People who drill, screw and sand overhead tire first in the shoulders. A supplier of ergonomic equipment to assembly plants wants a powered shoulder exoskeleton: a frame worn on the back that lifts both upper arms while the hands hold the tool. Several people share each unit over the shifts, so it has to be refitted to the next wearer without tools, and its pads must come off for washing.

Wearers also reach sideways and across the body, and must be able to lower their arms when the power is off. An emergency stop within the wearer's reach must cut the help to both arms without relying on software. The halls are at 5 to 35 °C, with drilling dust, sweat and splashes. The plants already have 36 V chargers.

The maker is a small machine shop. At this volume it has no injection moulds or casting dies made, and one fitter assembles each unit.

| Target or limit | Value |
|---|---|
| Units a year | 100 |
| Support at each upper arm, continuous | 5.7 kg |
| Support at each upper arm, peak | 96 N |
| Lifting speed | 180° a second |
| Arm swing | from 15° behind hanging to 140° up |
| Duty | ten lifts a minute with each arm |
| Running time on one charge | 6 hours at 36 V |
| Wearer's height | 1.60 to 1.90 m |
| Mass with battery | at most 8.5 kg |
| Depth behind the wearer's back | at most 120 mm |
| Width, arms hanging, widest setting | at most 850 mm |

# The design

**What the arm asks for**

The support acts on the upper arm, at its middle or somewhat below. For the tallest wearer I put that 215 mm from the shoulder axis, for the shortest 150 mm. Continuous support is then 5.7 × 9.81 × 0.215 = 12.0 Nm. Arm bar and cuff take another 0.8 Nm, so I rate the drive at 13 Nm. The peak of 96 N at 208 mm is 20 Nm. At 180° a second the arm turns at 30 rpm.

Body proportions give the adjustment. Over 300 mm of stature the trunk grows by about 0.29 × 300 = 87 mm, the shoulders by 78 mm in all, and the upper arm by 56 mm. I provide 100 mm of height, 60 mm a side in width and 65 mm along the arm.

**Where the motor goes**

Motors on the back, pulling cables, would keep the shoulders light. On a 40 mm radius, though, 20 Nm is 500 N of cable pull, through sheaths that must follow the adjustments and every sideways movement. I put a drive at each shoulder instead. A slim motor with its gearhead in line, about 140 mm long, would make the frame some 860 mm wide at the widest setting, which is too much. So the drive is a flat drum: a frameless outrunner motor, 62 mm across, with the gears beside it on one axis.

One planetary stage of 6 to 1 would need 13 / 6 = 2.2 Nm, and the motor peaks at 1.5. A worm would give the ratio, but the wearer couldn't push the arm down against it. Two planetary stages in one common ring gear give 36 to 1. At 85% efficiency the rated load asks 13 / (36 × 0.85) = 0.42 Nm of a motor rated at 0.5, and the peak asks 0.65. The speed is 30 × 36 = 1080 rpm, of 2000.

The gears are module 0.6, with suns of 18 teeth, planets of 36 and a ring of 90. At peak each output planet's pin carries 20 / (3 × 0.0162) = 411 N, or 17 MPa on its bronze bush. Suns and planets are hobbed from 42CrMo4 and hardened. The cuff pushes about 90 mm inboard of the output bearing and tilts it, so that bearing is a crossed-roller ring, which resists tilting in 5 mm of width. The 6061 housing is turned, and the stator is bonded to a boss in it, which carries the heat away.

**Following a shoulder that moves**

With one upright hinge between back and drum, frame and shoulder would form a rigid triangle. Two free hinges, joined by a milled 7075 link, let the drum follow the arm. A third would follow better but add mass and slack. The two don't turn exactly about the shoulder: I estimate that its centre moves 48 mm in a 30° sideways swing, which shoulder girdle and padding must take up.

The hinges carry the lift as a tilting load. With the arm straight ahead at the shortest setting, 20 Nm becomes 133 N at the cuff, 280 mm ahead of the inner hinge: 37 Nm. Over bushes 30 mm apart that is 1250 N each, or 21 MPa on an 8 mm pin.

**One back for many wearers**

The yoke is a milled 7075 core under a 2.5 mm keeper plate. It slides on an upright spine, and a slider for each shoulder runs in its wings, on acetal liners. Each slider is a 10 × 21 mm bar. The 37 Nm twist it, and at a lock notch, where 16.7 mm of height is left, the shear is about 95 MPa. 7075 yields at some 290 in shear; its fatigue at the notch's edge has to be worked out.

The spine is harder. Cables and lock pins need a slot in its front. With an arm hanging, the push is horizontal and twists the spine: 96 N × 0.276 m = 26.5 Nm at the widest setting. A plain 44 × 20 × 2 tube with a 14 mm slot is an open section, and sees 26,500 × 2 / 283 = 187 MPa of shear, above what 6061 bears. So I use an extrusion of three cells and slot only the middle one; the side cells stay closed. It needs the one dedicated die of the product, for 34 m a year. With both arms forward at peak, bending is 2 × 133 × 0.285 = 76 Nm, or about 78 MPa at a notch.

Two squeezed buttons free the height, a button under each wing frees the width, and a rocker on each arm bar frees the cuff. Pins drop into notches or holes: 11 heights, 7 widths a side, 11 cuff positions.

At the foot, a milled socket clamps the spine to a 3 mm lumbar plate. A bent polypropylene stiffener in the belt takes the load round the hips. The cuff cradles and all covers are nylon powder prints, since there are no moulds; 7075 plates carry the cuff joint.

**The pack, the stop and the cables**

Ten 21700 cells in series give 36 V and 5 Ah, so six hours allow 30 W. Holding both arms costs 2 × 6.8 = 14 W in the windings. Ten lifts a minute of 20 J for each arm cost about 8 W through the gears. That leaves 8 W for electronics and losses. Two cells end to end, in five staggered rows, make a pack 31 mm deep; two full layers would be 13 mm deeper and leave 2 mm of the depth limit.

The stop sits on the front of the belt. The switch that feeds both drives conducts only while the stop's contact feeds it, so the stop or a cut lead kills both without software. Lowering the arms returns power that a full pack can't take, so from 45 V a 27 Ω resistor burns 45² / 27 = 75 W.

One loom a side rises inside the spine and is clamped on slider and link before it enters the drum. The driver board sits in the drum, so no cable crosses the lift axis. Motors, bearings, shaft seals, cell pack, switches and buckles are bought.

**Building and opening it**

The fitter bolts spine, socket and plate together, closes the sliders in the yoke and slides it on. Each drum is built from its bracket outward: bearing, arm bar, gears, then the housing with its motor, and a printed guard bonded round that. The drum is pinned to its link, and looms, covers, textiles and battery follow. Three screws open a drum's cap; the back, lumbar, hip, cuff and strap pads peel off.

**Against the brief**

- Continuous support: not shown yet, as the sum passes by about 1% on an estimated weight. Arm bar and cuff weigh about 0.5 kg, centred some 165 mm out, and take 0.8 Nm with the arm level. At the longest setting a limit of 12.5 Nm would leave 11.7 / 0.215 = 54 N, or 5.5 kg; 13 Nm leave 12.2 / 0.215 = 57 N, or 5.8 kg. The motor's own rating, 0.5 × 36 × 0.85 = 15.3 Nm, covers it if the closed drum sheds the heat, which is to be tested.
- Peak of 96 N: with the arm level, reached by the sum at all cuff settings but the three longest. At the outermost, 19.2 / 0.215 = 89 N: missed by 7 N. The peak limit must rise to 96 × 0.215 + 0.8 = 21.4 Nm, and the driver's overcurrent trip with it, but not before the spine is stronger, as shown below. This limit and the continuous one leave next to nothing for errors in the arm's weight and the gears' efficiency, so the force at the cuff must be measured before either is final.
- Speed: met by the ratio. Swing: met, −20° to 160°.
- Reaching sideways and across the body: the hinges turn 105° outward and 75° inward, but nothing shows that wearers can take up the 48 mm. A link that lessens it has to be worked out.
- Six hours at ten lifts a minute: to be tested, also with a worn pack at 5 °C; the 8 W left over is my allowance, and the boards' draw has to be added up.
- The plants' 36 V chargers: open. They must end at 42 V, for ten lithium cells, and fit the pack's two-pole socket; the buyer has to be asked.
- Wearers of 1.60 to 1.90 m, refitted without tools: the travels cover them; comfort is to be tested.
- Mass: estimated at 6.9 kg, perhaps 7.5 as built. To be weighed; both are under 8.5.
- Depth: met, 105 mm from the back pad's face to the battery's rib. Width: met, about 745 mm.
- Stop: met while the circuit is sound. If its one power switch fails shorted, both drives stay fed, so a second in series must be added. Lowering the arms with the power off: the gears allow it; the effort is to be tested. There is no brake, so the wearer takes the arm's weight at once. A tool overhead could then fall on the face, so a slow sinking of the arms is missed. When a drive cuts out, stored charge must keep its motor shorted for a few seconds, without software and with limited current, so that the arm sinks slowly and isn't jerked. That circuit, its current limit and its holding time have to be worked out.
- Washing: the pads come off. If a test shows that their self-adhesive tape halves loosen in the wash, these must be sewn to the pads. Sewn to the shoulder straps, the small pads there would come off only with the strap's screws, so hook-and-loop tape holds them too.
- Dust and splashes: drums sealed, boards to be varnished; to be tested.
- 100 a year without moulds or casting dies: met.

The spine is the weakest point, and its strength is missed. I estimate 155 MPa at 22.4 Nm of twist, so about 183 at 26.5 Nm, against a yield of 240. One-armed work at the rated load twists it by up to 62.5 × 0.276 = 17.3 Nm at the widest setting with the cuff at 208 mm, or about 119 MPa. That is above the roughly 97 MPa that 6061 bears without end, unless the straps take a share. The shortest cuff with the widest shoulders, at full torque, would twist it by 35 Nm and reach yield; that pairing needs a lower torque limit, but no sensor reports it. Even at 13 Nm it twists the spine by 35 × 13 / 20 = 23 Nm, or about 160 MPa. So the spine needs a deeper section with thicker walls, sized for 37 Nm at the raised peak and for less than 97 MPa at 23 Nm, at an estimated 0.2 kg more, which the mass limit allows. That section has to be worked out together with the yoke's channel and the socket, which must fit it.

I also estimate that the housing warms by 29 K under a hold without end. In a 35 °C hall it reaches 64 °C, too hot to touch, so a slotted nylon guard stands 3 mm off its bare side, on four bonded ribs. The guard slows the cooling, and a strip of the bracket beside the arm bar stays bare and must be covered too. How warm housing, guard and bracket get needs a test, as does the spine.

Six changes are open and aren't in the model that follows: the stronger spine, the higher peak limit that waits for it, the link that lessens the shoulder's shift, the slow sinking of the arms, the second power switch and the bracket's cover. All of them must be made before its release.

design.py (build123d, millimetres) builds the pieces and their assembly, and ends with product, the parts list, where each made piece names the folder of its shop programs. Its other words: bodies: what moves as one, the first standing still; joins: how the copies of a body hold; joints: a tree, each at 0 in the pose drawn; stops: copies that meet at the end of a range; loops: pins that close a linkage; couples: gears, screws, belts and cables; springs: their two ends; order: each copy with the way it comes from, and how far; show: about six seconds of the product at work; stands: false if it is held, hung or bolted down; mounted: what a wall, door or bench holds; slings: cloth or cord fast to two bodies; yearly: how many are made in a year; spec: the ratings, loads, sizes and flows of such a product; drives: what moves each axis; tools: tool points with their payload; harnesses: wires and cables with their ends, holds and runs, cut to length. Part 1 of 4:

FILE: design.py
"""Powered shoulder exoskeleton: a back frame with a geared servo at each shoulder."""
import math
from functools import cache

from build123d import *


# Pieces of the back frame have x to the wearer's right, y up and z rearward, with z = 0 in the middle of the spine.
# Pieces of a drum have z outward along the lift axis and x rearward; pieces of an arm have the same z, and x down the arm.

CLEAR = {2: 2.4, 2.5: 2.9, 3: 3.4, 4: 4.5, 5: 5.5}  # clearance holes, ISO 273
PRESS, LIGHT_PRESS = 0.03, 0.02  # interference of pressed pieces; less for small pins, in a hardened gear and under a bearing seat
THREAD_DEPTH, CORE_DEPTH = 7, 8.5  # of blind M2.5 and M3 holes
SUNK_M3 = 6.8  # countersink for ISO 10642
CLINCH_M3, CLINCH_M4 = 4.2, 5.4  # seats of self-clinching nuts and standoffs
BOND = 0.1  # play of a pin that is bonded into a printed piece
PLAY = 0.3  # round printed pieces that slide
SLIDE_PLAY = 0.1  # on each side of a machined slide

# Spine
SPINE_W, SPINE_D, SPINE_WALL, SPINE_R = 44, 20, 2, 3
SPINE_FOOT, SPINE_LENGTH, SPINE_CAP_T = 184, 344, 2  # 82.5 of it stay in the yoke at the tallest setting
SPINE_TRAVEL = (-50, 50)
LOCK_PITCH, LOCK_PIN, LOCK_SLOT = 10, 4, 4.2
SPINE_SLOT_W, SPINE_CELL_W, SPINE_WEB, SPINE_SKIM = 14, 26, 1.5, 0.5  # the slot opens only the middle one of three cells; stock that is milled off each face
SPINE_RELIEF = 30  # the slot runs on past the lowest notch: one drive's peak twists the spine by 22.4 Nm, which gives 155 MPa at both
WIPER_T, WIPER_SQUEEZE, WIPER_BORE = 5, 0.3, 4.4
SPINE_BOLTS = [(0, 196), (0, 224)]
SLEEVE_D = 8
SOCKET_W, SOCKET_TOP, SOCKET_BACK = 52, 246, 17
CHEEK_RELIEF = 0.2  # the cheeks stand clear of the plate, so that the bolts clamp the spine
LEG_W, LEG_END, LEG_BACK, LEG_FLARE, LEG_FLARE_R = 10, 145, 9, (176, 164), 9  # the socket's cheeks run on as two legs, which bridge the lumbar plate's neck
SOCKET_SCREWS, SOCKET_THREAD, SOCKET_CORE = [(s * (SOCKET_W - LEG_W) / 2, LEG_END + 6) for s in (1, -1)], 9, 12  # M4

# Lumbar unit: half outlines of the shell's rim and of the crease round its back
LUMBAR_RIM = [(0, 238), (26, 233), (50, 220), (86, 202), (116, 190), (131, 177), (134, 158), (130, 122), (123, 84), (115, 54), (99, 40), (72, 35), (36, 12), (0, 0)]
LUMBAR_CREASE = [(0, 207), (24, 206), (48, 203), (82, 193), (107, 183), (118, 174), (121, 158), (117, 124), (112, 90), (106, 66), (94, 55), (70, 53), (35, 50), (0, 48)]
LUMBAR_FLANK = [(0, 0), (0.015, 0.08), (0.05, 0.25), (0.18, 0.5), (0.45, 0.73), (0.8, 0.92), (1, 0.985)]  # share of the way from rim to crease, share of the depth
LUMBAR_FRONT, LUMBAR_CROWN, LUMBAR_BACK_R, LUMBAR_WALL = -14, 53, 380, 2.4
INNER_SHELL_T = 3
RIB_TOP, RIB_TOP_W, RIB_FOOT_W, RIB_ENDS, RIB_ROOT, RIB_ROOT_Z, RIB_EDGE_R = 60, 44, 58, (53, 206), (-39, 39, 31, 210, 20), 40, 3
SHELL_SCREWS, SHELL_SCREW_WAY, SHELL_SCREW_SINK = [(x, y) for y in (184, 57) for x in (37.5, -37.5)], 5.2, 50
RIM_SCREWS = [(126, 160), (-126, 160), (103, 51), (-103, 51)]
RIM_BOSS_TOP = -4
GRILLE_Y, GRILLE_PITCH, GRILLE_HOLE = 21, (5, 3.2), 2
GRILLE_ROWS = (3, 4, 5, 4)  # holes in each column, from the outside in
SPEAKER_D, SPEAKER_H, SPEAKER_Y, SPEAKER_Z = 23, 5, 24, 6
PLATE_T = 3
PLATE_BACK = -SPINE_D / 2
PLATE_FRONT = PLATE_BACK - PLATE_T
PLATE_OUTLINE = [(26, SOCKET_TOP, 3), (26, 200, 10), (62, 176, 10), (66, 152, 6), (112, 152, 6), (112, 68, 6), (52, 68, 6), (44, 50, 6)]
BELT_SCREWS = [(0, 170), (0, 104), (34, 104), (-34, 104)]
BOARD_W, BOARD_H, BOARD_T, BOARD_X, BOARD_Y, BOARD_LIFT = 52, 76, 1.6, 84, 110, 8
BOARD_HOLES = [(x, y) for y in (34, -34) for x in (22, -22)]
LUMBAR_CLAMP = (55, 164)
POD_LEAD, PLUG_WAY, LEAD_GROMMET_D = (81, 162), 14, 16  # where the switch lead leaves through shell and belt, the hole that passes its plug, and the lips of its grommet
BRAKE_Y, BRAKE_SCREWS, BRAKE_FOOT, BRAKE_TAG = 66, [(19.85, 10.7), (-19.85, -10.7)], 2.5, (35, 7.5)  # holes of a 50 W housed resistor, 39.7 x 21.4; x and z of its tags
FUSE_LUG_T, FUSE_Y, FUSE_TAG = 0.5, -7, 9  # the thermal fuse under one of the resistor's screws

# Battery
BATTERY_W, BATTERY_H, BATTERY_Y, BATTERY_FRONT, BATTERY_BACK, BATTERY_WALL = 176, 112, 121, 14, 54, 2
BATTERY_SCREWS = [(x, y) for y in (50, -50) for x in (82, -82)]
BATTERY_BOSS, LID_T, LID_LIP, LID_RIB, TUNNEL_WALL = 4.2, 2.5, 2, 6, 1.5
BATTERY_KEY = (2.2, 6, 10)  # depth, width and height of the rib that stops a turned battery short of the blades
CELL_D, CELL_L, CELL_PITCH, CELL_STAGGER, HOLDER_WALL, HOLDER_W, PACK_L = 21.4, 70.8, 20.5, 8, 0.9, 12, 146  # the largest 21700 cells, two staggered rows of five in holders
PACK_H, PACK_T = 4 * CELL_PITCH + CELL_D + 2 * HOLDER_WALL, CELL_STAGGER + CELL_D + 2 * HOLDER_WALL
PACK_X, PACK_BOARD, PACK_BOARD_Y, PACK_GAP = -3.4, 5, (-12, 24), 1.4  # the gap is the same all round the pack
PACK_Z = BATTERY_FRONT + LID_T + PACK_GAP + PACK_T / 2
CUSHION_L, CUSHION_T, CUSHION_Y = 22, 2, 37
BLADES, BLADE_FLANGE, BLADE_SCREWS = (77, -30), 6.5, [(0, 15), (0, -15)]
LATCH_W, LATCH_OUT, POCKET_FLOOR, POCKET_BEVEL = 25.4, 8.5, 47, 1.5
LATCH_Z, LATCH_T, LATCH_L, LATCH_TRAVEL, LATCH_FLOOR = 52.2, 5.5, 40, 3.5, 50.5  # the slide, and the underside of its tunnel in the battery's rib
LATCH_BITE, LATCH_LEDGE, LATCH_FOOT = 2.8, 43.7, 38  # the hook
LATCH_POCKETS = (26, 24)  # length of the upper and the lower one
LATCH_PIN, LATCH_SPRING = (0, -20), (-46, -31)  # x and y of the keeper pin; y at the spring's ends

# Yoke: y = 0 on the sliders' centre line; corners are x, y and radius
YOKE_Z = 506
YOKE_TOP = [(0, 33, 10), (15, 25, 4), (23, 30, 4), (54, 34, 6), (70, 48.5, 8), (120, 39, 90), (144, 25, 10)]
YOKE_STEM = [(29.5, -60, 36), (29.5, -113, 3.5)]
YOKE_OUTLINE = [*YOKE_TOP, (144, -28, 7), (88, -28, 60), *YOKE_STEM]
FRONT_OUTLINE = [*YOKE_TOP, (144, -38, 7), (69.5, -38, 20), *YOKE_STEM]
YOKE_BACK, YOKE_FLAT, YOKE_TIP_BACK, YOKE_SEAM, YOKE_FRONT, YOKE_WALL = 20, 42, 7.5, -11.1, -24, 1.8
CORE_STEM, CORE_TIP, CORE_FOOT, CORE_TOP, WING_LOW, WING_HIGH = 27.4, 141, -110.5, 22, -16.5, 20
CORE_FRONT, CORE_BACK, WING_BACK, CORE_SHOULDER = -10.1, 16, 4, 33
SPINE_LINER, SLIDER_LINER = (-19, 19, -108.5, 20), (33, 138.5, -9.5, 9.5)
LINER_T, LINER_PROUD, FRONT_LINER_T, KEEPER_T = 1.5, 0.5, 1, 2.5  # the liners are milled to their thickness
KEEPER_BACK = CORE_FRONT - FRONT_LINER_T
KEEPER_FRONT = KEEPER_BACK - KEEPER_T
STEM_SCREW_X = 24.7
KEEPER_SCREWS = [(s * x, y) for s in (1, -1) for x, y in [(STEM_SCREW_X, -30), *((x, -13.6) for x in (38, 84, 136))]]
WING_SCREWS, WING_THREAD = [(s * x, 15.3) for s in (1, -1) for x in (38, 60, 80, 98, 117, 135)], 9  # M4, along the edge that the assist twists against the keeper
COVER_SCREWS = [(s * x, y) for s in (1, -1) for x, y in [(130, -21), (112, 29), (47, -41)]]
COVER_HOLE, COVER_RECESS = 3.8, 6.4  # wide for M3, as the two sintered covers shrink unequally
CROWN_SCREW, CROWN_FACE, CROWN_NOTCH = (0, 23.5), 18, [(0, 20, 30), (15, 23.5, 4), (24, 32), (24, 40)]
STOP_SCREW_Y = -36
WINDOW, ARROW = (91, 102.5, 1, 9), [(106, 9.5), (118, 4), (106, -1.5)]
HEIGHT_CATCH_Y, HEIGHT_CATCH_H, HEIGHT_CATCH_T, HEIGHT_CATCH_END, HEIGHT_WAIST = -91, 20, 7.8, 45, (37.5, 6.5)
HEIGHT_PIN_X, HEIGHT_PIN_Y, HEIGHT_TRAVEL, HEIGHT_SPRING_Y, HEIGHT_SPRING_X = 9.5, -96, 5, 3, 14
CATCH_PLATE_H, CATCH_PLATE_T, CATCH_SCREW_SEAT = 40, 2, 2.8
CATCH_SCREWS = [(s * STEM_SCREW_X, HEIGHT_CATCH_Y + y) for s in (1, -1) for y in (15, -15)]  # through catch plate and keeper into the core
WIDTH_CATCH_X, WIDTH_CATCH_W, WIDTH_CATCH_FOOT = 107.5, 23, -30
WIDTH_PIN_Y, WIDTH_TRAVEL, WIDTH_ARM, WIDTH_ARM_W, WIDTH_SPRING_Y, WIDTH_SPRING_Z = 8.5, 4.5, (4.3, 8.6), 9, -28.5, -2
LOOM_GRIP, LOOM_SLIT = 3.6, 2.6  # the bore that grips the 4 thick loom, and the slit that it is pressed in through
GUIDE_Y, GUIDE_LEAN, GUIDE_BORE_X, GUIDE_SCREW_X = -66, 35, 3.1, 13
CLAMP_X, CLAMP_Y, CLAMP_L, CLAMP_NECK, CLAMP_OFFSET, CLAMP_RISE, CLAMP_SEAT = 88, -4, 12, 7.6, 7, 7.8, 4.5
STRAP_SEAT_T = 4
BACK_PAD = [(82, -14, 8), (62, -42, 60), (44, -92, 120), (44, -202, 26)]
BACK_PAD_T, PAD_T = 20, 8  # the back pad, level in front with those on the shoulder straps; the other pads

# Shoulder links: x outward, y forward, z up the hinge pins
SLIDER_H, SLIDER_T, SLIDER_END, TICK_DEPTH = 21, 10, 50, 0.3
SLIDER_TRAVEL = (-20, 40)
HINGE_X, HINGE_RISE, HINGE_TILT = 189, 3, 15
KNUCKLE_H, KNUCKLE_R, FORK_GAP = 22, 7, 24.2
HORN_REACH, HORN_T, HORN_RELIEF = 16, 5, 2.6  # the inner hinge's stop faces end so far from its pin
LINK_H, LINK_EAR, LINK_BEVEL, LINK_WEB, LINK_OUT, LINK_AHEAD = 40, 7.5, 1.2, 8.5, 60, 62
LINK_BOW, LINK_BOW_R, LINK_CLAMP_ANGLE, LINK_CLAMP_PITCH, LINK_BAND = (16, 36.5), 29, -40, 21, 48
SADDLE_RISE, SADDLE_SEAT = 2.6, 3.5
TONGUE_R, TONGUE_WALL, TONGUE_FLAT = 8, 8.5, (6, 13)  # the outer hinge's stop faces begin and end so far from its pin
INNER_RANGE, OUTER_RANGE = (-60, 30), (-45, 45)
PIN_D, BUSH_D = 8, 10

# Drum
DRUM_OUT, DRUM_AHEAD = 72, 130
GEARCASE_D, MOTORCASE_D, DRUM_STEP, DRUM_RIM, CAP_TOP = 78, 88, 21, 54, 63
POD_BACK, POD_H, POD_FOOT, POD_TOP, POD_CROWN, TAB_H, TAB_FOOT, COVER_WALL = 62, 70, 17, 62, 240, 32, 2, 2
LIFT_RANGE = (-20, 160)
GUARD_GAP, GUARD_ARC, GUARD_FOOT = 3, (50, 310), 10  # air round the housing's bare side; the guard ends beside the pod, and clear of the arm bar
BRACKET_T, SPIGOT_D, SPIGOT_PLAY, CASE_PCD, OUTPUT_PCD, PILOT_D = 14, 64, 0.05, 70, 30, 20
SEAL_D, SEAL_W, SEAL_LEAD_IN = 53, 4, 0.3  # shaft seal G 43 x 53 x 4
ROLLER_ID, ROLLER_OD, ROLLER_W, ROLLER_Z = 40, 51, 5, 5.5  # crossed-roller ring CRBT 405
ROLLER_NIP = 0.15  # each seat is so much shorter than its ring, so that the screws clamp the ring
ROLLER_LIP, CLAMP_RING_T, PILOT_TOP, CASE_SCREW_Z, CASE_GASKET_T, CASE_GAP = 47.5, 2, 8, 32.5, 1.5, 1.1
CASE_FLANGE = BRACKET_T + CASE_GAP
MODULE, SUN_TEETH, PLANET_TEETH, RING_TEETH, BACKLASH = 0.6, 18, 36, 90, 0.05
ORBIT = MODULE * (SUN_TEETH + PLANET_TEETH) / 2
STAGE_RATIO = 1 + RING_TEETH / SUN_TEETH
GEAR_W, PLANET_PIN, OUTPUT_PIN_L, STAGE_PIN_L, CARRIER_D, SUN_HEX = 6, 4, 16, 10, 43, 8
JOURNAL_D, JOURNAL_L = 3.96, 6.2  # pressed into its planet, a bush closes from 4.03 to 4.015, which leaves 0.055 of play
PLANET_W, PLANET_BORE, SUN_WASHER_D, SUN_WASHER_T = 5.6, 7, 10, 1  # a planet's bush, ISO 2795 4 x 7 x 6, stands proud of both its faces
RING_D, RING_L, RING_PILOT, RING_PIN, RING_PIN_L, RING_PIN_Z = 61, 17, 6, 3, 10, 18
RING_Z, SLOW_Z, CARRIER_Z, CARRIER_T, FAST_Z, SUN_BORE, BELL_BORE = 13, 13.2, 19.5, 4, 23.7, 5, 8
SUN_WASHER_Z, OUTPUT_PIN_Z = SLOW_Z - SLIDE_PLAY - SUN_WASHER_T, SLOW_Z + GEAR_W - OUTPUT_PIN_L
STACK_H, LEAD_BOARD_TOP, BEARING_TOP, MAGNET_Z, SHAFT_TOP = 11, 34.8, 45, 51, 52.5
WALL_Z, FLOOR_Z, STACK_Z, BOSS_TOP, MOTOR_ROOM_D = 30.5, 33.5, 36.8, 46, 78
SUN_SHOULDER = WALL_Z - SLIDE_PLAY  # the fast sun stops on the shaft, short of the bearing
BELL_HUB, BELL_SKIRT, BELL_WEB, BELL_TOP = 46.5, 48.3, 50.3, 51.8
STATOR_BORE, STATOR_D, ROTOR_D, ROTOR_SEAT, SHAFT_D, ROTOR_BEARING_D, ROTOR_BEARING_W = 20, 55, 62, 59, 6, 13, 5
DRIVER_D, DRIVER_T, DRIVER_POST, DRIVER_TAB = 77, 2, 22, (59, 42)
DRIVER_Z, TAB_WAY = FLOOR_Z + DRIVER_POST, DRIVER_TAB[1] + 1.4
MOTOR_LEAD_R, MOTOR_LEAD_Z, MOTOR_LEAD_ANGLE, MOTOR_BUSH_D = 33, 36.5, -30, 5
CAP_PCD, CAP_SCREW_Z, CAP_RECESS, CAP_THREAD, CAP_CORE = 84, 56.4, 4.2, 5, 6.5  # M2, whose recesses leave a wall round the sealed motor room
CAP_SEAT, GASKET_D, GASKET_T, TAB_SEAL_T, TAB_SEAL_TOP = 55.4, 85.6, 2, 3, 59.5
STOP_R, STOP_ANGLE, STOP_PIN, STOP_PAD_D, STOP_PAD_ANGLE, STOP_DEPTH = 32.5, 20, 8, 8.5, 16.5, 7  # 8 MPa on a pad at rated torque
HEAD_X, HEAD_W, HEAD_T, HEAD_SEAT, HEAD_THREAD, HEAD_SCREWS = (28, 40), 17, 6, 2.2, 5, [(37, 5.5), (37, -5.5)]
GROMMET_X, GROMMET_W, GROMMET_L, GROMMET_LIP, LOOM_Y, HEAD_LEAD_Y = 47, 8, 15, 1, -1.5, 4  # the grommet's slot passes the plugs of both leads

# Arm
BAR_W, BAR_L, BAR_IN, BAR_OUT, HUB_R, HUB_OUT = 34, 238, -8, 8, 34, -1
SCALE_R, SCALE_W, SCALE_T, SCALE_END = 30.5, 4, 1, 62
SWELL_X, SWELL_OUT, SWELL_CHAMFER, ROCKER_POCKET, ROCKER_TOP = 151, 13, 2, (155, 196), 17
RAIL_X, RAIL_W, RAIL_Z, RUN_OUT_L, RUN_OUT_DEPTH = (81, 233), 26, (-10, 0.8), 14, 4
RAIL_SCREWS, RAIL_SCREW_Z = (90, 136, 205), -2.5
CARRIAGE_W, CARRIAGE_L, CARRIAGE_Z, NECK_W, NECK_L, NECK_END, NECK_SOCKET, NECK_THREAD = 20, 80, (1, 5), 12, 26, -24.5, 12, 8
CUFF_X, CUFF_PITCH, CUFF_TRAVEL = 208.5, 6.5, (-58.5, 6.5)
CUFF_PIN_X, ROCKER_PIVOT, ROCKER_SPRING_X, ROCKER_FLOOR, ROCKER_SEAT, ROCKER_W, ROCKER_SWING = 159, (174.5, 9.5), 184, 6.6, 14.6, 11.4, 12
ROCKER_PIN, ROCKER_REST, ROCKER_STEP = 2.5, 8.6, 163.5
CUFF_PIN_D, CUFF_PIN_WAY, CUFF_HOLE_D, CUFF_BITE, CUFF_HEAD_D, CUFF_HEAD_T, CUFF_HEAD_Z = 2.94, 3, 3.3, 2.3, 5, 1, 10.8
ROCKER_HEEL = ROCKER_PIVOT[1] + ((ROCKER_POCKET[1] - 2 - ROCKER_PIVOT[0]) * math.sin(math.radians(ROCKER_SWING)) + ROCKER_FLOOR - ROCKER_PIVOT[1]) / math.cos(math.radians(ROCKER_SWING))
CUFF_R, CUFF_H, CUFF_IN, CUFF_EDGE_R, CUFF_WINDOW_BEVEL = 63, 78, 79.5, 2.5, 1
CUFF_BORE_R, CUFF_SHIFT, VENT_MOUTH_Y, VENT_MOUTH_D = 56, 4, -24, 10  # the bore lies off centre, so that the wall thickens toward the foot
CUFF_ARC, CUFF_TIP, CUFF_WINDOWS, CUFF_WINDOW_H, CUFF_VENT = (-132, 35), -41, [(-93, -69), (-120, -104)], 53, (47, 60, 9, 21)
CUFF_PLATE_W, CUFF_PLATE_L, CUFF_PLATE_T, CRADLE_SCREWS = 29, 40, 3, [(x, y) for x in (15, -15) for y in (10, -10)]
CUFF_PAD_W, CUFF_PAD_ARC, CUFF_HEM, CUFF_STRAP_START = 62, (-123, 25), 6, 120
TAPE_T, TAPE_ARC, LOOP_TAPE_END, HOOK_TAPE_END, CUFF_KNEE_R = 1, 78, 40, 52, 45
STRAP_SCREW_PITCH, STRAP_PLATE_T = 16, 1.5
SPACER_D, SPACER_HOLE, CUFF_SPACER, STRAP_SPACER, BELT_SPACER = 7, 7.2, 1.2, 22, 11  # screws through cloth and plastic are drawn tight on spacers, metal to metal
CUFF_TAPES, CUFF_TAPE_ARC = (8, -57, -122), 16  # where the hook-and-loop tapes of the pad begin

# Textiles. A step is a straight, then a roll: length, angle, middle radius, skew of the roll's axis, sweep of the straight.
# A row is a place along the band and its two edges there.
WEB_T, BELT_T, SHOULDER_T, STIFFENER_T = 1.5, 5, 5, 2  # thin enough to sew through
BELT_Z, BELT_BACK, BELT_HIP_R, BELT_SIDE, BELT_FRONT_R, BELT_TURN, BELT_END = 134, 180, 107.5, 10, 101.5, 25, 30
HIP_PAD_W, HIP_PAD_HEM, CHANNEL_Y, CHANNEL_W = 30, 4, 2, 10  # two pads on each hip, with a channel between them
PAD_TAPE_W, PAD_TAPE_L, BACK_TAPES, LUMBAR_TAPES = 20, 50, [(25, -42), (-25, -42), (0, -158)], [(0, 3)]  # hook-and-loop tapes, on which the pads come off for washing
STRAP_TAPE_W, STRAP_TAPE_L, STRAP_TAPES = 6, 30, [(0, 8.7), (0, -8.7)]  # on either side of a shoulder strap's plate
BELT_ROWS = [(0, -48, 52), (110, -47, 51), (190, -41, 45), (260, -38, 41), (308, -36, 40), (341, -27, 30)]  # from the middle of the back
SHOULDER_TILT, SHOULDER_ROOT = 22.5, (47, 511)
SHOULDER_STEPS = [(34, 22, 70), (18, 68, 80), (8, 62, 84), (32, 28, 150), (104,)]
SHOULDER_ROWS = [(0, -26, 26), (75, -4, 52), (115, 7, 60), (178, 21, 75), (250, 36, 86), (320, 38, 84), (365, 40, 88), (400, 55, 99), (440, 83, 126), (482, 104, 142)]
SHOULDER_SCREWS, DOUBLER_W, DOUBLER_BACK = (24, 9), 32, 30  # middle of the clamping plate on the flat strap; width and short leg of the webbing round its end
ADJUSTER, ADJUSTER_TILT, ADJUSTER_BARS, ADJUSTER_ENDS = (115, 365), 14, (6, -13), (-30, 9.5)
LOWER_W, LOWER_ROOT, LOWER_RISE = 32, (30, 153), 34
LOWER_Z = LUMBAR_FRONT - INNER_SHELL_T - BELT_T - STIFFENER_T - WEB_T / 2
TAIL_FOLD, TAIL_R = 67, 2.25  # 150 of spare webbing is folded back and tucked into an elastic keeper
LOWER_STEPS = [(33.5, 69, 95, -15, 4), (50.5, 81, 29, -58, -8), (39, 45.5, 29, -38.5, -29), (19, -180, 2.75), (36, 180, TAIL_R), (TAIL_FOLD, -180, TAIL_R), (TAIL_FOLD,)]
TAIL_KEEPER, TAIL_KEEPER_W, TAIL_KEEPER_H = (3.5, 10.5), 41, 8
STIFFENER_HEM, BELT_PLATE, LUMBAR_PAD = 3, [(11, 45, 6), (11, -21, 6), (43, -21, 6), (43, -39, 6)], (-58, 58, -45, 49)
TAB_LAP, TAB_SEAM, TAB_SLOPES, TAB_BEND_R, TAB_NOTCH = 40, 0.05, (15, 45), 3, 5
CHEST_X, CHEST_Z, CHEST_W, TAB_W, WAIST_W, CUFF_STRAP_W = 120, 398, 20, 25, 50, 50
WAIST_BUCKLE, CHEST_BUCKLE, BAR_D = 30, 22, 4  # half the distance between a buckle's bars
LADDER_L, WAIST_TAIL, CHEST_TAIL = 14, 110, 70  # the belt closes on hips of 860 to 1170
SWITCH_POD_W, SWITCH_POD_H, SWITCH_POD_D, POD_WALL = 38, 70, 35, 2
STOP_Y, STOP_BUSH, STOP_BEHIND, MUSHROOM_D, MUSHROOM_H, GUARD_H = 12, 16, 24, 30, 20, 18
LEVEL_BUTTON, POWER_BUTTON, BUTTON_BEHIND = (-8.5, -20), (8.5, -20), 19.1
SWITCH_POD_SCREWS, SWITCH_POD_ENTRY, POD_BACK_T, LEAD_D = [(0, 30), (0, -30)], (28, 6), 3.5, 3


# ---------------------------------------------------------------- features
ADD, CUT, KEEP = Mode.ADD, Mode.SUBTRACT, Mode.INTERSECT
ALONG_X = Plane.YZ  # sketch in y and z
ALONG_Y = Plane.ZX  # sketch in z and x
SIDE_VIEW = Plane.XZ  # sketch in x and z


def polar(r, angle, centre=(0, 0)):
    return centre[0] + r * math.cos(math.radians(angle)), centre[1] + r * math.sin(math.radians(angle))


def circle_of(d, count, first=0):
    return [polar(d / 2, first + 360 * k / count) for k in range(count)]


def both_halves(half):
    """A right half outline, followed by its mirror image."""
    return [*half, *((-c[0], *c[1:]) for c in reversed(half) if c[0])]


def outline(corners):
    """A sketch through corners (x, y) or (x, y, radius)."""
    turn = sum(a[0] * b[1] - a[1] * b[0] for a, b in zip(corners, [*corners[1:], corners[0]]))
    with BuildSketch() as sketch:
        Polygon(*[c[:2] for c in corners[::1 if turn > 0 else -1]], align=None)
        for x, y, radius in (c for c in corners if len(c) > 2):
            fillet(sketch.vertices().sort_by_distance((x, y, 0))[0], radius)
    return sketch.sketch


def oblong(x0, x1, y0, y1, radius=0):
    with BuildSketch() as sketch, Locations(((x0 + x1) / 2, (y0 + y1) / 2)):
        RectangleRounded(abs(x1 - x0), abs(y1 - y0), radius) if radius else Rectangle(abs(x1 - x0), abs(y1 - y0))
    return sketch.sketch


def slot(a, b, width):
    with BuildSketch() as sketch:
        SlotCenterPoint(((a[0] + b[0]) / 2, (a[1] + b[1]) / 2), b, width)
    return sketch.sketch


def arc_slot(r, end, width):
    """A slot round the origin, from one angle by way of 180 degrees to its mirror image."""
    with BuildSketch() as sketch:
        SlotArc(Edge.make_three_point_arc(polar(r, end), (-r, 0), polar(r, -end)), width)
    return sketch.sketch


def discs(centres, d):
    with BuildSketch() as sketch, Locations(*centres):
        Circle(d / 2)
    return sketch.sketch


def sector(r0, r1, a0, a1):
    with BuildSketch() as sketch:
        with BuildLine():
            for r in (r0, r1):
                CenterArc((0, 0), r, a0, a1 - a0)
            for a in (a0, a1):
                Line(polar(r0, a), polar(r1, a))
        make_face()
    return sketch.sketch


def pad(sketch, z0, z1, mode=ADD, on=Plane.XY):
    """Extrudes a sketch between two heights over a plane."""
    extrude(on.offset(min(z0, z1)) * sketch, abs(z1 - z0), dir=on.z_dir, mode=mode)


def bosses(centres, d, z0, z1, on=Plane.XY):
    pad(discs(centres, d), z0, z1, ADD, on)


def holes(centres, d, z0, z1, on=Plane.XY):
    pad(discs(centres, d), z0, z1, CUT, on)


def turned(profile, mode=ADD, on=Plane.XY):
    """Revolves corners (radius, z) about the plane's normal."""
    revolve(on.location * (SIDE_VIEW * outline(profile)), Axis(on.origin, on.z_dir), mode=mode)


def tube(bore, d, z0, z1, edge=0.0):
    """A turned ring, or a pin if it has no bore, with its outer edges chamfered."""
    r = d / 2
    rim = [(r - edge, z0), (r, z0 + edge), (r, z1 - edge), (r - edge, z1)] if edge else [(r, z0), (r, z1)]
    turned([(bore / 2, z0), *rim, (bore / 2, z1)])


def tooth_flanks(teeth, root, tip, backlash, first=0):
    """Three points on each involute flank, all round a 20 degree gear."""
    base = MODULE * teeth / 2 * math.cos(math.radians(20))
    involute = lambda r: math.tan(a := math.acos(min(base / r, 1))) - a
    half = lambda r: math.degrees((math.pi / 2 - backlash / MODULE) / teeth + involute(MODULE * teeth / 2) - involute(r))
    radii = (root, (root + tip) / 2, tip)
    return [[polar(r, first + 360 * k / teeth - way * half(r)) for r in radii[::way]] for k in range(teeth) for way in (1, -1)]


def toothed(flanks):
    with BuildSketch() as sketch:
        with BuildLine():
            add([edge for a, b in zip(flanks, [*flanks[1:], flanks[0]]) for edge in (Edge.make_three_point_arc(*a), Edge.make_line(a[-1], b[0]))])
        make_face()
    return sketch.sketch


def spur(teeth):
    return toothed(tooth_flanks(teeth, MODULE * (teeth / 2 - 1.25), MODULE * (teeth / 2 + 1), BACKLASH))


def edges_at(rows, s):
    """A band's two edges at s, on smooth curves through its rows."""
    k = max([i for i, row in enumerate(rows[:-1]) if row[0] <= s] or [0])
    span = rows[k + 1][0] - rows[k][0]
    t = (s - rows[k][0]) / span
    slope = lambda i, e: ((b := rows[min(i + 1, len(rows) - 1)])[e] - (a := rows[max(i - 1, 0)])[e]) / (b[0] - a[0]) * span
    return [(1 + 2 * t) * (1 - t) ** 2 * rows[k][e] + t * (1 - t) ** 2 * slope(k, e) + t * t * (3 - 2 * t) * rows[k + 1][e] + t * t * (t - 1) * slope(k + 1, e) for e in (1, 2)]


def band_stations(steps, flat=False):
    """For each straight and roll of a band that starts along x: its stations (s, centre, across, normal). A positive roll turns toward z; flat unrolls it."""
    at, ahead, normal, s, skew, zones = Vector(), Vector(1, 0, 0), Vector(0, 0, 1), 0, 0, []
    for length, angle, radius, slant, sweep in ((*step, 0, 0, 0, 0)[:5] for step in steps):
        new, count, pole, zone = math.tan(math.radians(slant)), math.ceil(length / (7 if sweep else 14)), Axis((0, 0, 0), normal), []
        for f in (i / count for i in range(count + 1)):
            chord = 2 * length / math.radians(sweep) * math.sin(math.radians(sweep * f / 2)) if sweep else length * f
            way = ahead.rotate(pole, sweep * f)
            zone.append((s + length * f, at + ahead.rotate(pole, sweep * f / 2) * chord, normal.cross(way) + way * (skew + (new - skew) * f), normal))
        zones.append(zone)
        at, ahead, s, skew = zone[-1][1], way, s + length, new
        if angle:
            across, arc = zone[-1][2], radius * math.radians(abs(angle)) * math.hypot(1, skew)
            axis, spoke, count = Axis((0, 0, 0), -across), normal * math.copysign(radius, angle), max(math.ceil(abs(angle) / 12), 4)
            turn, drift = (0, ahead * arc) if flat else (angle, across * (skew / (1 + skew ** 2) * arc))
            zones.append([(s + arc * f, at + spoke - spoke.rotate(axis, turn * f) + drift * f, across, normal.rotate(axis, turn * f)) for f in (i / count for i in range(count + 1))])
            s, at, normal, ahead = s + arc, zones[-1][-1][1], normal.rotate(axis, turn), ahead.rotate(axis, turn)
    return zones


def band(steps, rows, thickness):
    """Lofts a strap through its cross-sections, one straight or roll at a time."""
    for zone in band_stations(steps):
        sections = []
        for s, centre, across, normal in zone:
            low, high = edges_at(rows, s)
            sections.append(Face(Wire.make_polygon([centre + across * y + normal * (h * thickness) for y, h in ((low, -0.5), (high, -0.5), (high, 0.5), (low, 0.5))])))
        loft(sections)


def webbing(width):
    return [(0, -width / 2, width / 2), (1, -width / 2, width / 2)]


# ---------------------------------------------------------------- outer bodies
@cache
def lumbar_body(wall=0.0):
    """The lumbar shell's outer body or, with a wall, the room inside it."""
    def ring(points, depth):
        points = [Vector(p) for p in both_halves(points)]
        inward = [(b - a).normalized().cross(Vector(0, 0, 1)) for a, b in zip([points[-1], *points], [*points[1:], points[0]])]
        moved = [p + n * wall + Vector(0, 0, depth(p.X)) for p, n in zip(points, inward)]
        return Wire([Edge.make_spline(moved, periodic=True, parameters=knots)])

    rim = [Vector(p) for p in both_halves(LUMBAR_RIM)]
    knots = [0]
    for a, b in zip(rim, [*rim[1:], rim[0]]):
        knots.append(knots[-1] + (b - a).length)
    front, back = LUMBAR_FRONT - bool(wall), lambda x: LUMBAR_CROWN - wall - x * x / (2 * LUMBAR_BACK_R)
    rings = [ring([(a[0] + (b[0] - a[0]) * g, a[1] + (b[1] - a[1]) * g) for a, b in zip(LUMBAR_RIM, LUMBAR_CREASE)], lambda x: front + (back(x) - front) * h) for g, h in LUMBAR_FLANK]
    for f in (0.94, 0.84, 0.72, 0.6, 0.5, 0.43, 0.4):
        rings.append(ring([(x * f, BATTERY_Y + (y - BATTERY_Y) * f) for x, y in LUMBAR_CREASE], back if f > 0.4 else lambda x: back(0)))
    return Solid.make_loft(rings)


def inset(corners, by):
    with BuildSketch() as sketch:
        add(outline(both_halves(corners)))
        if by:
            offset(amount=-by)
    return sketch.sketch


@cache
def yoke_body(wall=0.0):
    """The yoke cover's outer body or, with a wall, the room inside it: flat in the middle, falling away along the wings."""
    tip = YOKE_TOP[-1][0] + 1
    plan = [(YOKE_FLAT, YOKE_BACK - wall, 60), (tip, YOKE_TIP_BACK - wall), (tip, YOKE_SEAM - 2)]
    with BuildPart() as body:
        pad(inset(YOKE_OUTLINE, wall), YOKE_SEAM - bool(wall), YOKE_BACK + 1)
        pad(outline(both_halves(plan)), -150, 150, KEEP, SIDE_VIEW)
        if not wall:
            back = [e for f in body.faces() if f.normal_at().Z > 0.9 for e in f.edges()]
            fillet([e for e in back if back.count(e) == 1], 3)
    return body.part


@cache
def drum_cover_body(wall=0.0):
    """Cap, rear pod and tongue of a drum's cover or, with a wall, the room inside pod and tongue."""
    with BuildPart() as pod:
        pad(oblong(10, POD_BACK - wall, wall - POD_H / 2, POD_H / 2 - wall, 12 - wall), POD_FOOT + wall, POD_TOP + 1)
        pad(discs([(0, POD_TOP - POD_CROWN)], 2 * (POD_CROWN - wall)), 0, POD_BACK + 1, KEEP, ALONG_X)
        fillet(pod.faces().sort_by(Axis.Z)[-1].edges(), 4 - wall)
        pad(oblong(10, POD_BACK - wall, wall - TAB_H / 2, TAB_H / 2 - wall, 4 - wall), TAB_FOOT + wall, POD_FOOT + 5)
        if not wall:
            r = MOTORCASE_D / 2
            turned([(0, DRUM_RIM), (r, DRUM_RIM), (r, DRUM_RIM + 3, 2), (r - 6, CAP_TOP - 1, 6), (r - 20, CAP_TOP), (0, CAP_TOP)])
    return pod.part


# ---------------------------------------------------------------- lumbar unit
LATCH_SEATS = [Pos(0, BATTERY_Y) * Rot(0, 0, turn) * Pos(0, BATTERY_H / 2) for turn in (0, 180)]


def rib_section():
    return outline(both_halves([(RIB_TOP_W / 2, RIB_TOP, RIB_EDGE_R), (RIB_FOOT_W / 2 + 1, BATTERY_BACK - 1)]))


def battery_key(more=0.0):
    return oblong(BATTERY_W / 2 - BATTERY_KEY[0] - more, BATTERY_W / 2 + 1, BLADES[1] - BATTERY_KEY[1] / 2 - more, BLADES[1] + BATTERY_KEY[1] / 2 + more)


def make_lumbar_shell():
    well_x, well_y, floor, baffle = BATTERY_W / 2 + PLAY, BATTERY_H / 2 + PLAY, BATTERY_FRONT - LUMBAR_WALL, SPEAKER_Z + SPEAKER_H + PLAY
    plug = Plane.XY.shift_origin((BLADES[0], BATTERY_Y + BLADES[1], 0))
    with BuildPart() as inside:
        pad(oblong(-22.5, 22.5, 0, 37.5), baffle, RIB_TOP)  # chamber between speaker and grille
        pad(oblong(-21, 21, 0, 36), baffle + 1.5, RIB_TOP, CUT)
        holes([(0, SPEAKER_Y)], SPEAKER_D - 3, baffle, baffle + 1.5)
        pad(oblong(-well_x - 2, well_x + 2, BATTERY_Y - well_y - 2, BATTERY_Y + well_y + 2, 5), floor, RIB_TOP)
        for seat in LATCH_SEATS:
            pad(oblong(-15.5, 15.5, 0, 28.5, 3), LATCH_LEDGE + PLAY, RIB_TOP, on=Plane(seat))
            pad(oblong(-15.5, 15.5, 0, 14, 3), LATCH_FOOT - 2.5, RIB_TOP, on=Plane(seat))
        bosses(SHELL_SCREWS, 9, PLATE_BACK, RIB_TOP)
        bosses(RIM_SCREWS, 11, RIM_BOSS_TOP, RIB_TOP)
        pad(oblong(-8, 8, -20, 20, 2), BLADE_FLANGE, floor + 1, on=plug)
    with BuildPart() as room:
        add(lumbar_body(LUMBAR_WALL))
        add(inside.part, mode=CUT)
    with BuildPart() as openings:
        pad(oblong(-well_x, well_x, BATTERY_Y - well_y, BATTERY_Y + well_y, 3), BATTERY_FRONT, RIB_TOP + 1)  # battery well
        pad(Pos(0, BATTERY_Y) * battery_key(), BATTERY_FRONT, BATTERY_FRONT + BATTERY_KEY[2], CUT)
        pad(oblong(-SOCKET_W / 2 - PLAY, SOCKET_W / 2 + PLAY, 215, SOCKET_TOP), LUMBAR_FRONT - 1, SOCKET_BACK + PLAY)
        for seat, length in zip(LATCH_SEATS, LATCH_POCKETS):
            on, half = Plane(seat), LATCH_W / 2 + 2 * PLAY
            pocket = oblong(-half, half, -5, length, 3.5)
            pad(pocket, POCKET_FLOOR, RIB_TOP + 1, on=on)  # finger pocket, with a bevelled rim
            extrude(on.offset(RIB_TOP - POCKET_BEVEL) * pocket, POCKET_BEVEL + 0.5, taper=-45)
            pad(oblong(-half, half, -1, LATCH_OUT + PLAY), LATCH_FOOT - 0.5, RIB_TOP, on=on)  # way of the latch's leg
            pad(oblong(-half, half, -1, LATCH_OUT + LATCH_BITE + 2 * PLAY), LATCH_FOOT - 0.5, LATCH_LEDGE + PLAY, on=on)  # its hook catches under the pocket's floor
        for centre in SHELL_SCREWS:  # each lies deep in a hole with a countersunk rim
            r = SHELL_SCREW_WAY / 2
            turned([(0, PLATE_BACK + 2.5), (r, PLATE_BACK + 2.5), (r, SHELL_SCREW_SINK), (r + 2.5, SHELL_SCREW_SINK + 2.5), (0, SHELL_SCREW_SINK + 2.5)], on=Plane(Pos(*centre)))
        bosses(SHELL_SCREWS, CLEAR[2.5], PLATE_BACK, 0)
        pad(oblong(-3, 3, -1, 5), LUMBAR_FRONT - 1, LUMBAR_FRONT + 1.5)  # drain at the lowest point
        bosses(RIM_SCREWS, 6, RIM_BOSS_TOP + 2, RIB_TOP)
        bosses(RIM_SCREWS, CLEAR[3], RIM_BOSS_TOP, 0)
        grille = [(s * GRILLE_PITCH[0] * (len(GRILLE_ROWS) - 0.3 - i), GRILLE_Y + GRILLE_PITCH[1] * (k - (n - 1) / 2)) for s in (1, -1) for i, n in enumerate(GRILLE_ROWS) for k in range(n)]
        bosses(grille, GRILLE_HOLE, baffle + 2, RIB_TOP)
        pad(oblong(-5.3, 5.3, -11.3, 11.3), BLADE_FLANGE, BATTERY_FRONT, on=plug)
        bosses(BLADE_SCREWS, 1.7, BLADE_FLANGE, BLADE_FLANGE + 6, plug)
    with BuildPart() as rib:  # its lower end runs out into the shell's slope
        loft([Plane.XY.offset(RIB_ROOT_Z) * oblong(*RIB_ROOT), Plane.XY.offset(RIB_TOP) * oblong(-RIB_TOP_W / 2, RIB_TOP_W / 2, *RIB_ENDS, 6)], ruled=True)
        fillet(rib.edges().group_by(Axis.Z)[-1], RIB_EDGE_R)
    with BuildPart() as shell:
        add(lumbar_body())
        add(rib.part)
        add(room.part, mode=CUT)
        add(openings.part, mode=CUT)
    return shell.part


def make_inner_shell():
    with BuildPart() as shell:
        extrude(lumbar_body().faces().sort_by(Axis.Z)[0], INNER_SHELL_T, dir=(0, 0, -1))
        bosses(BELT_SCREWS, 16, LUMBAR_FRONT, PLATE_FRONT)
        bosses(RIM_SCREWS, 7, LUMBAR_FRONT, RIM_BOSS_TOP)
        bosses([(0, SPEAKER_Y)], SPEAKER_D + 3.4, LUMBAR_FRONT, SPEAKER_Z + 1.5)
        holes([(0, SPEAKER_Y)], SPEAKER_D + 0.4, SPEAKER_Z, SPEAKER_Z + SPEAKER_H)
        holes([(0, SPEAKER_Y)], SPEAKER_D - 5, LUMBAR_FRONT, SPEAKER_Z)
        holes(RIM_SCREWS, 2.3, LUMBAR_FRONT, 0)
        holes(SPINE_BOLTS + SOCKET_SCREWS, 11, LUMBAR_FRONT - 2, 0)
        for centres, d in ((BELT_SCREWS, SPACER_HOLE), ([POD_LEAD], PLUG_WAY)):
            holes(centres, d, LUMBAR_FRONT - INNER_SHELL_T, 0)
    return shell.part


STANDOFFS = [(s * BOARD_X + x, BOARD_Y + y) for s in (1, -1) for x, y in BOARD_HOLES]
PLATE_CLAMPS, BRAKE_HOLES = both_halves([LUMBAR_CLAMP]), [(x, BRAKE_Y + y) for x, y in BRAKE_SCREWS]


def make_lumbar_plate():
    with BuildPart() as plate:
        pad(outline(both_halves(PLATE_OUTLINE)), 0, PLATE_T)
        for s in (1, -1):
            pad(oblong(s * (BOARD_X - 18), s * (BOARD_X + 18), BOARD_Y - 26, BOARD_Y + 26, 6), 0, PLATE_T, CUT)
        for centres, d in ((SPINE_BOLTS, CLEAR[5]), (SOCKET_SCREWS, CLEAR[4]), (BELT_SCREWS, CLINCH_M4), (STANDOFFS, CLINCH_M3), (SHELL_SCREWS, 2.5), (PLATE_CLAMPS + BRAKE_HOLES, 3)):
            holes(centres, d, 0, PLATE_T)
    return plate.part


def make_spine_socket():
    outer, inner = SOCKET_W / 2, SPINE_W / 2 + 0.1
    leg = [(outer, SPINE_FOOT), (inner, SPINE_FOOT), (inner, LEG_FLARE[0], LEG_FLARE_R), (outer - LEG_W, LEG_FLARE[1], LEG_FLARE_R), (outer - LEG_W, LEG_END, 2), (outer, LEG_END, 2)]
    with BuildPart() as socket:
        pad(outline(both_halves([(outer, SOCKET_BACK, 3), (outer, PLATE_BACK + CHEEK_RELIEF)])), -SPINE_FOOT, -SOCKET_TOP, on=SIDE_VIEW)
        pad(oblong(-inner, inner, SPINE_FOOT, SOCKET_TOP), PLATE_BACK, SPINE_D / 2, CUT)
        for s in (1, -1):
            pad(outline([(s * x, *rest) for x, *rest in leg]), PLATE_BACK, LEG_BACK)
        holes(SPINE_BOLTS, 5, 0, SOCKET_BACK)
        holes(SOCKET_SCREWS, 4, PLATE_BACK, PLATE_BACK + SOCKET_THREAD)
        holes(SOCKET_SCREWS, 3.3, PLATE_BACK, PLATE_BACK + SOCKET_CORE)
    return socket.part


SPINE_NOTCHES = [YOKE_Z + HEIGHT_PIN_Y - SPINE_FOOT + step for step in range(SPINE_TRAVEL[0], SPINE_TRAVEL[1] + 1, LOCK_PITCH)]
SPINE_SLOT = (SPINE_NOTCHES[0] - SPINE_RELIEF, YOKE_Z + GUIDE_Y - SPINE_FOOT + SPINE_TRAVEL[1] + 8)
SPINE_STOP = (0, YOKE_Z + STOP_SCREW_Y - SPINE_FOOT)
SPINE_HOLES = [(x, y - SPINE_FOOT) for x, y in SPINE_BOLTS]


def spine_section():
    """The extrusion before its faces are milled. Its two side cells stay closed from end to end, and carry the twist of one-handed work."""
    x, z = SPINE_W / 2, SPINE_D / 2
    with BuildSketch() as section:
        RectangleRounded(SPINE_W + 2 * SPINE_SKIM, SPINE_D + 2 * SPINE_SKIM, SPINE_R + SPINE_SKIM)
        RectangleRounded(SPINE_CELL_W, SPINE_D - 2 * SPINE_WALL, SPINE_R - SPINE_WALL, mode=CUT)
        for s in (1, -1):
            add(oblong(s * (SPINE_CELL_W / 2 + SPINE_WEB), s * (x - SPINE_WALL), SPINE_WALL - z, z - SPINE_WALL, SPINE_R - SPINE_WALL), mode=CUT)
    return section.sketch


def make_spine():
    x, z = SPINE_W / 2, SPINE_D / 2
    with BuildPart() as spine:
        pad(spine_section(), 0, -SPINE_LENGTH, on=SIDE_VIEW)
        pad(oblong(-x, x, 0, SPINE_LENGTH), -z, z, KEEP)
        pad(oblong(-SPINE_SLOT_W / 2, SPINE_SLOT_W / 2, *SPINE_SLOT, 6), -z, 0, CUT)  # way for the looms and the height pins
        for y in SPINE_NOTCHES:
            pad(slot((-HEIGHT_PIN_X - PLAY, y), (HEIGHT_PIN_X + PLAY, y), LOCK_SLOT), -z, 0, CUT)
        holes(SPINE_HOLES, SLEEVE_D + 0.1, -z, 0)
        holes(SPINE_HOLES, CLEAR[5], 0, z)
        holes([SPINE_STOP], CLINCH_M3, 0, z)
    return spine.part


def make_spine_wiper():  # two close the middle cell round the looms, so that water leaves by the slot's end; the loom slides in its notch
    x, y = SPINE_CELL_W / 4 + WIPER_SQUEEZE, SPINE_D / 2 - SPINE_WALL + WIPER_SQUEEZE
    with BuildPart() as wiper:
        pad(oblong(-x, x, -y, y, 1), 0, WIPER_T)
        pad(slot((0, -y), (0, WIPER_SQUEEZE + WIPER_BORE / 2 - y), WIPER_BORE), 0, WIPER_T, CUT)
    return wiper.part


def make_spine_cap():  # at the low settings the spine stands out of the yoke
    x, y = SPINE_CELL_W / 2 - BOND, SPINE_D / 2 - SPINE_WALL - BOND
    with BuildPart() as cap:
        pad(oblong(PLAY - SPINE_W / 2, SPINE_W / 2 - PLAY, PLAY - SPINE_D / 2, SPINE_D / 2 - PLAY, SPINE_R), 0, SPINE_CAP_T)
        chamfer(cap.edges().group_by(Axis.Z)[-1], 1)
        pad(oblong(-x, x, -y, y, 1.5), -6, 0)
        pad(oblong(1.5 - x, x - 1.5, 1.5 - y, y - 1.5, 1), -6, 0, CUT)
    return cap.part

def make_crush_sleeve():
    with BuildPart() as sleeve:
        tube(5.3, SLEEVE_D, 0, SPINE_D - SPINE_WALL, 0.3)
    return sleeve.part


def make_battery_latch():  # a finger in each pocket presses it toward the battery, and the same grip draws the battery out
    x, top, leg, tip = LATCH_W / 2, LATCH_Z + LATCH_T, LATCH_TRAVEL + PLAY, LATCH_OUT + LATCH_BITE
    hook = [(LATCH_OUT, LATCH_LEDGE), (tip, LATCH_LEDGE), (tip, LATCH_LEDGE - 0.6), (LATCH_OUT - 0.2, LATCH_FOOT), (leg, LATCH_FOOT, 1)]  # with a 30 degree lead-in
    with BuildPart() as latch:
        pad(outline([(leg, LATCH_Z), (-LATCH_L, LATCH_Z, 0.8), (-LATCH_L, top, 0.8), (LATCH_OUT, top, 0.8), *hook]), -x, x, on=ALONG_X)
        holes([(LATCH_OUT + 6, (POCKET_FLOOR + top) / 2 - 0.5)], 14.4, -x, x, ALONG_X)  # hollow for the fingertip
        pad(outline(both_halves([(0, 1), (6.5, LATCH_OUT - 1.5)])), top - 0.5, top, CUT)  # arrow
        pad(slot((LATCH_PIN[0], LATCH_PIN[1] + PLAY), (LATCH_PIN[0], LATCH_PIN[1] + LATCH_TRAVEL - PLAY), 2.5 + 2 * PLAY), LATCH_Z, top, CUT)
        holes([(LATCH_Z + LATCH_T / 2, 0)], 3.5, -LATCH_L, LATCH_SPRING[1], ALONG_Y)
    return latch.part


HOLDERS = [s * (PACK_L - HOLDER_W) / 2 for s in (1, -1)]


def battery_room(less=0.0):
    x, y = BATTERY_W / 2 - BATTERY_WALL - less, BATTERY_H / 2 - BATTERY_WALL - less
    return oblong(-x, x, -y, y, 1)


def battery_corner(x, y):
    return oblong(x - math.copysign(BATTERY_BOSS, x), 1.2 * x, y - math.copysign(BATTERY_BOSS, y), 1.2 * y, 1)


def make_battery_case():  # case and lid are sintered from the flame-retardant grade of PA12
    x, y, lid, roof = BATTERY_W / 2, BATTERY_H / 2, BATTERY_FRONT + LID_T, BATTERY_BACK - BATTERY_WALL
    ends, tunnel, key_top = [Plane(Pos(0, -BATTERY_Y) * seat) for seat in LATCH_SEATS], LATCH_W / 2 + PLAY, BATTERY_FRONT + BATTERY_KEY[2] + 0.5
    with BuildPart() as room:
        pad(battery_room(), lid, roof)
        pad(oblong(2 - RIB_TOP_W / 2, RIB_TOP_W / 2 - 2, 3 - y, y - 3, 2), roof, RIB_TOP - BATTERY_WALL)
        for on in ends:
            pad(oblong(-tunnel - TUNNEL_WALL, tunnel + TUNNEL_WALL, LATCH_SPRING[0] - BATTERY_WALL, 0), LATCH_FLOOR, RIB_TOP, CUT, on)
        for s in (1, -1):  # a rib over each end holder, and bulkheads beyond it
            face = PACK_X + s * (PACK_L / 2 + PACK_GAP)
            pad(oblong(face, face - s * (HOLDER_W + 2 * PACK_GAP), -y, y), LATCH_FLOOR, roof, CUT)
            for span in ((-y, PACK_BOARD_Y[0] - 2), (PACK_BOARD_Y[1] + 2, y)):
                pad(oblong(face, face + s * 2 * BATTERY_WALL, *span), PACK_Z - HOLDER_W / 2 - 1, roof, CUT)
        for centre in BATTERY_SCREWS:
            pad(battery_corner(*centre), lid + LID_LIP, roof, CUT)
        pad(battery_key(2), lid, key_top + TUNNEL_WALL, CUT)
    with BuildPart() as case:
        pad(oblong(-x, x, -y, y, 3), lid, BATTERY_BACK)
        fillet(case.edges().group_by(Axis.Z)[-1], 0.9)
        pad(rib_section(), -y, y, on=SIDE_VIEW)
        add(room.part, mode=CUT)
        for on in ends:
            pad(oblong(-tunnel, tunnel, LATCH_SPRING[0], 0), LATCH_Z - PLAY, LATCH_Z + LATCH_T + PLAY, CUT, on)
            holes([LATCH_PIN], 2.5 + BOND, LATCH_FLOOR, LATCH_FLOOR + 8.2, on)
        pad(battery_key(0.5), lid, key_top, CUT)
        holes(BATTERY_SCREWS, 2.3, lid, lid + 11)
    return case.part


def make_battery_lid():  # its lip is bonded into the case all round, which seals it
    with BuildPart() as lip:
        pad(battery_room(BOND), LID_T, LID_T + LID_LIP)
        pad(battery_room(BOND + 1.2), LID_T, LID_T + LID_LIP, CUT)
        for centre in BATTERY_SCREWS:
            pad(battery_corner(*centre) & battery_room(BOND), LID_T, LID_T + LID_LIP)
        pad(battery_key(2 + BOND), LID_T, LID_T + LID_LIP, CUT)
    with BuildPart() as lid:
        pad(oblong(-BATTERY_W / 2, BATTERY_W / 2, -BATTERY_H / 2, BATTERY_H / 2, 3), 0, LID_T)
        chamfer(lid.edges().group_by(Axis.Z)[0], 1)
        add(lip.part)
        for y in (CELL_PITCH, -CELL_PITCH):  # ribs under the raised cells
            pad(oblong(PACK_X - PACK_L / 2, PACK_X + PACK_L / 2, y - 1, y + 1), LID_T, LID_T + LID_RIB)
        holes(BATTERY_SCREWS, 6, 0, LID_T)
        holes(BATTERY_SCREWS, CLEAR[3], 0, LID_T + LID_LIP)
        pad(oblong(BLADES[0] - 5.2, BLADES[0] + 5.2, BLADES[1] - 11.2, BLADES[1] + 11.2), 0, LID_T, CUT)
        pad(battery_key(0.5), 0, LID_T, CUT)
    return lid.part


def make_cell_cushion():  # four at each corner of the pack, on its holders, squeezed by 30%
    with BuildPart() as cushion:
        pad(oblong(-HOLDER_W / 2, HOLDER_W / 2, -CUSHION_L / 2, CUSHION_L / 2, 1), 0, CUSHION_T)
    return cushion.part


# ---------------------------------------------------------------- yoke
STRAP_LUG = [(42, CORE_TOP, 10), (54, 31.3, 5), (68, 31.3, 10), (84, WING_HIGH, 10)]  # takes the screws of a shoulder strap
CORE_OUTLINE = [(0, 30, 5), (9, CORE_TOP, 10), *STRAP_LUG, (CORE_TIP, WING_HIGH, 3), (CORE_TIP, WING_LOW, 3), (CORE_STEM, WING_LOW, 16), (CORE_STEM, CORE_FOOT, 2)]
STOP_SLOT = [(0, STOP_SCREW_Y - end) for end in SPINE_TRAVEL]
GUIDE_SCREWS = both_halves([(GUIDE_SCREW_X, GUIDE_Y)])
STRAP_SEATS = [Pos(s * SHOULDER_ROOT[0], SHOULDER_ROOT[1] - YOKE_Z) * Rot(0, 0, -s * SHOULDER_TILT) * Pos(s * SHOULDER_SCREWS[1], SHOULDER_SCREWS[0]) for s in (1, -1)]
STRAP_SCREWS = both_halves([(STRAP_SCREW_PITCH / 2, 0)])
STRAP_ANCHORS = [tuple((seat * Pos(*screw)).position)[:2] for seat in STRAP_SEATS for screw in STRAP_SCREWS]


def width_pin_slot(s):
    return slot((s * WIDTH_CATCH_X, WIDTH_PIN_Y + 0.1), (s * WIDTH_CATCH_X, WIDTH_PIN_Y + WIDTH_TRAVEL - 0.1), LOCK_SLOT)


def make_yoke_core():
    spine_floor, slider_floor = SPINE_D / 2 + SLIDE_PLAY + LINER_PROUD, SLIDE_PLAY + LINER_PROUD
    with BuildPart() as core:
        pad(outline(both_halves(CORE_OUTLINE)), KEEPER_BACK, CORE_BACK)
        pad(oblong(-SPINE_W / 2 - 0.15, SPINE_W / 2 + 0.15, -120, 40), KEEPER_BACK, spine_floor, CUT)
        pad(oblong(-150, 150, -SLIDER_H / 2 - SLIDE_PLAY, SLIDER_H / 2 + SLIDE_PLAY), KEEPER_BACK, CORE_FRONT, CUT)  # seat of the front liner
        pad(oblong(*SPINE_LINER, 4), spine_floor, spine_floor + LINER_T - LINER_PROUD, CUT)
        pad(slot(*STOP_SLOT, 5.6), 0, CORE_BACK, CUT)
        for s in (1, -1):
            pad(oblong(s * CORE_SHOULDER, s * 150, -120, 40), WING_BACK, CORE_BACK, CUT)
            pad(oblong(s * (CORE_STEM + 0.6), s * 150, -SLIDER_H / 2 - SLIDE_PLAY, SLIDER_H / 2 + SLIDE_PLAY, 3.5), CORE_FRONT, slider_floor, CUT)
            pad(oblong(s * SLIDER_LINER[0], s * SLIDER_LINER[1], *SLIDER_LINER[2:], 4), slider_floor, slider_floor + LINER_T - LINER_PROUD, CUT)
            pad(oblong(s * WINDOW[0], s * WINDOW[1], *WINDOW[2:], 2), 0, WING_BACK, CUT)
            pad(width_pin_slot(s), KEEPER_BACK, WING_BACK, CUT)
        holes(KEEPER_SCREWS + CATCH_SCREWS, 2.5, KEEPER_BACK, KEEPER_BACK + THREAD_DEPTH)
        holes(KEEPER_SCREWS + CATCH_SCREWS, 2.05, KEEPER_BACK, KEEPER_BACK + CORE_DEPTH)
        holes(WING_SCREWS, 4, KEEPER_BACK, KEEPER_BACK + WING_THREAD)
        holes(WING_SCREWS, 3.3, KEEPER_BACK, KEEPER_BACK + WING_THREAD + 2)
        holes(STRAP_ANCHORS, 4, KEEPER_BACK, WING_BACK)
        holes([CROWN_SCREW], 3, 0, CORE_BACK)
    return core.part


def keeper_openings(thickness):
    reach = (CLAMP_L - CLAMP_NECK) / 2 - PLAY  # the round ends of its slot stop a loom clamp's neck
    pad(oblong(-SPINE_SLOT_W / 2, SPINE_SLOT_W / 2, GUIDE_Y - 11, GUIDE_Y + 11, 1), 0, thickness, CUT)
    for s in (1, -1):
        pad(slot((s * (CLAMP_X + SLIDER_TRAVEL[0] - reach), CLAMP_Y), (s * (CLAMP_X + SLIDER_TRAVEL[1] + reach), CLAMP_Y), CLAMP_NECK + 2 * PLAY), 0, thickness, CUT)
        pad(width_pin_slot(s), 0, thickness, CUT)
        pad(slot((s * (HEIGHT_PIN_X - HEIGHT_TRAVEL + 0.1), HEIGHT_PIN_Y), (s * (HEIGHT_PIN_X - 0.1), HEIGHT_PIN_Y), LOCK_SLOT), 0, thickness, CUT)


def make_keeper_plate():
    with BuildPart() as keeper:
        pad(inset(YOKE_OUTLINE, YOKE_WALL + 0.4), 0, KEEPER_T)
        keeper_openings(KEEPER_T)
        holes(KEEPER_SCREWS + CATCH_SCREWS, CLEAR[2.5], 0, KEEPER_T)
        holes(WING_SCREWS + STRAP_ANCHORS, CLEAR[4], 0, KEEPER_T)
        holes(COVER_SCREWS, COVER_HOLE, 0, KEEPER_T)
        holes(GUIDE_SCREWS, 2.5, 0, KEEPER_T)
    return keeper.part
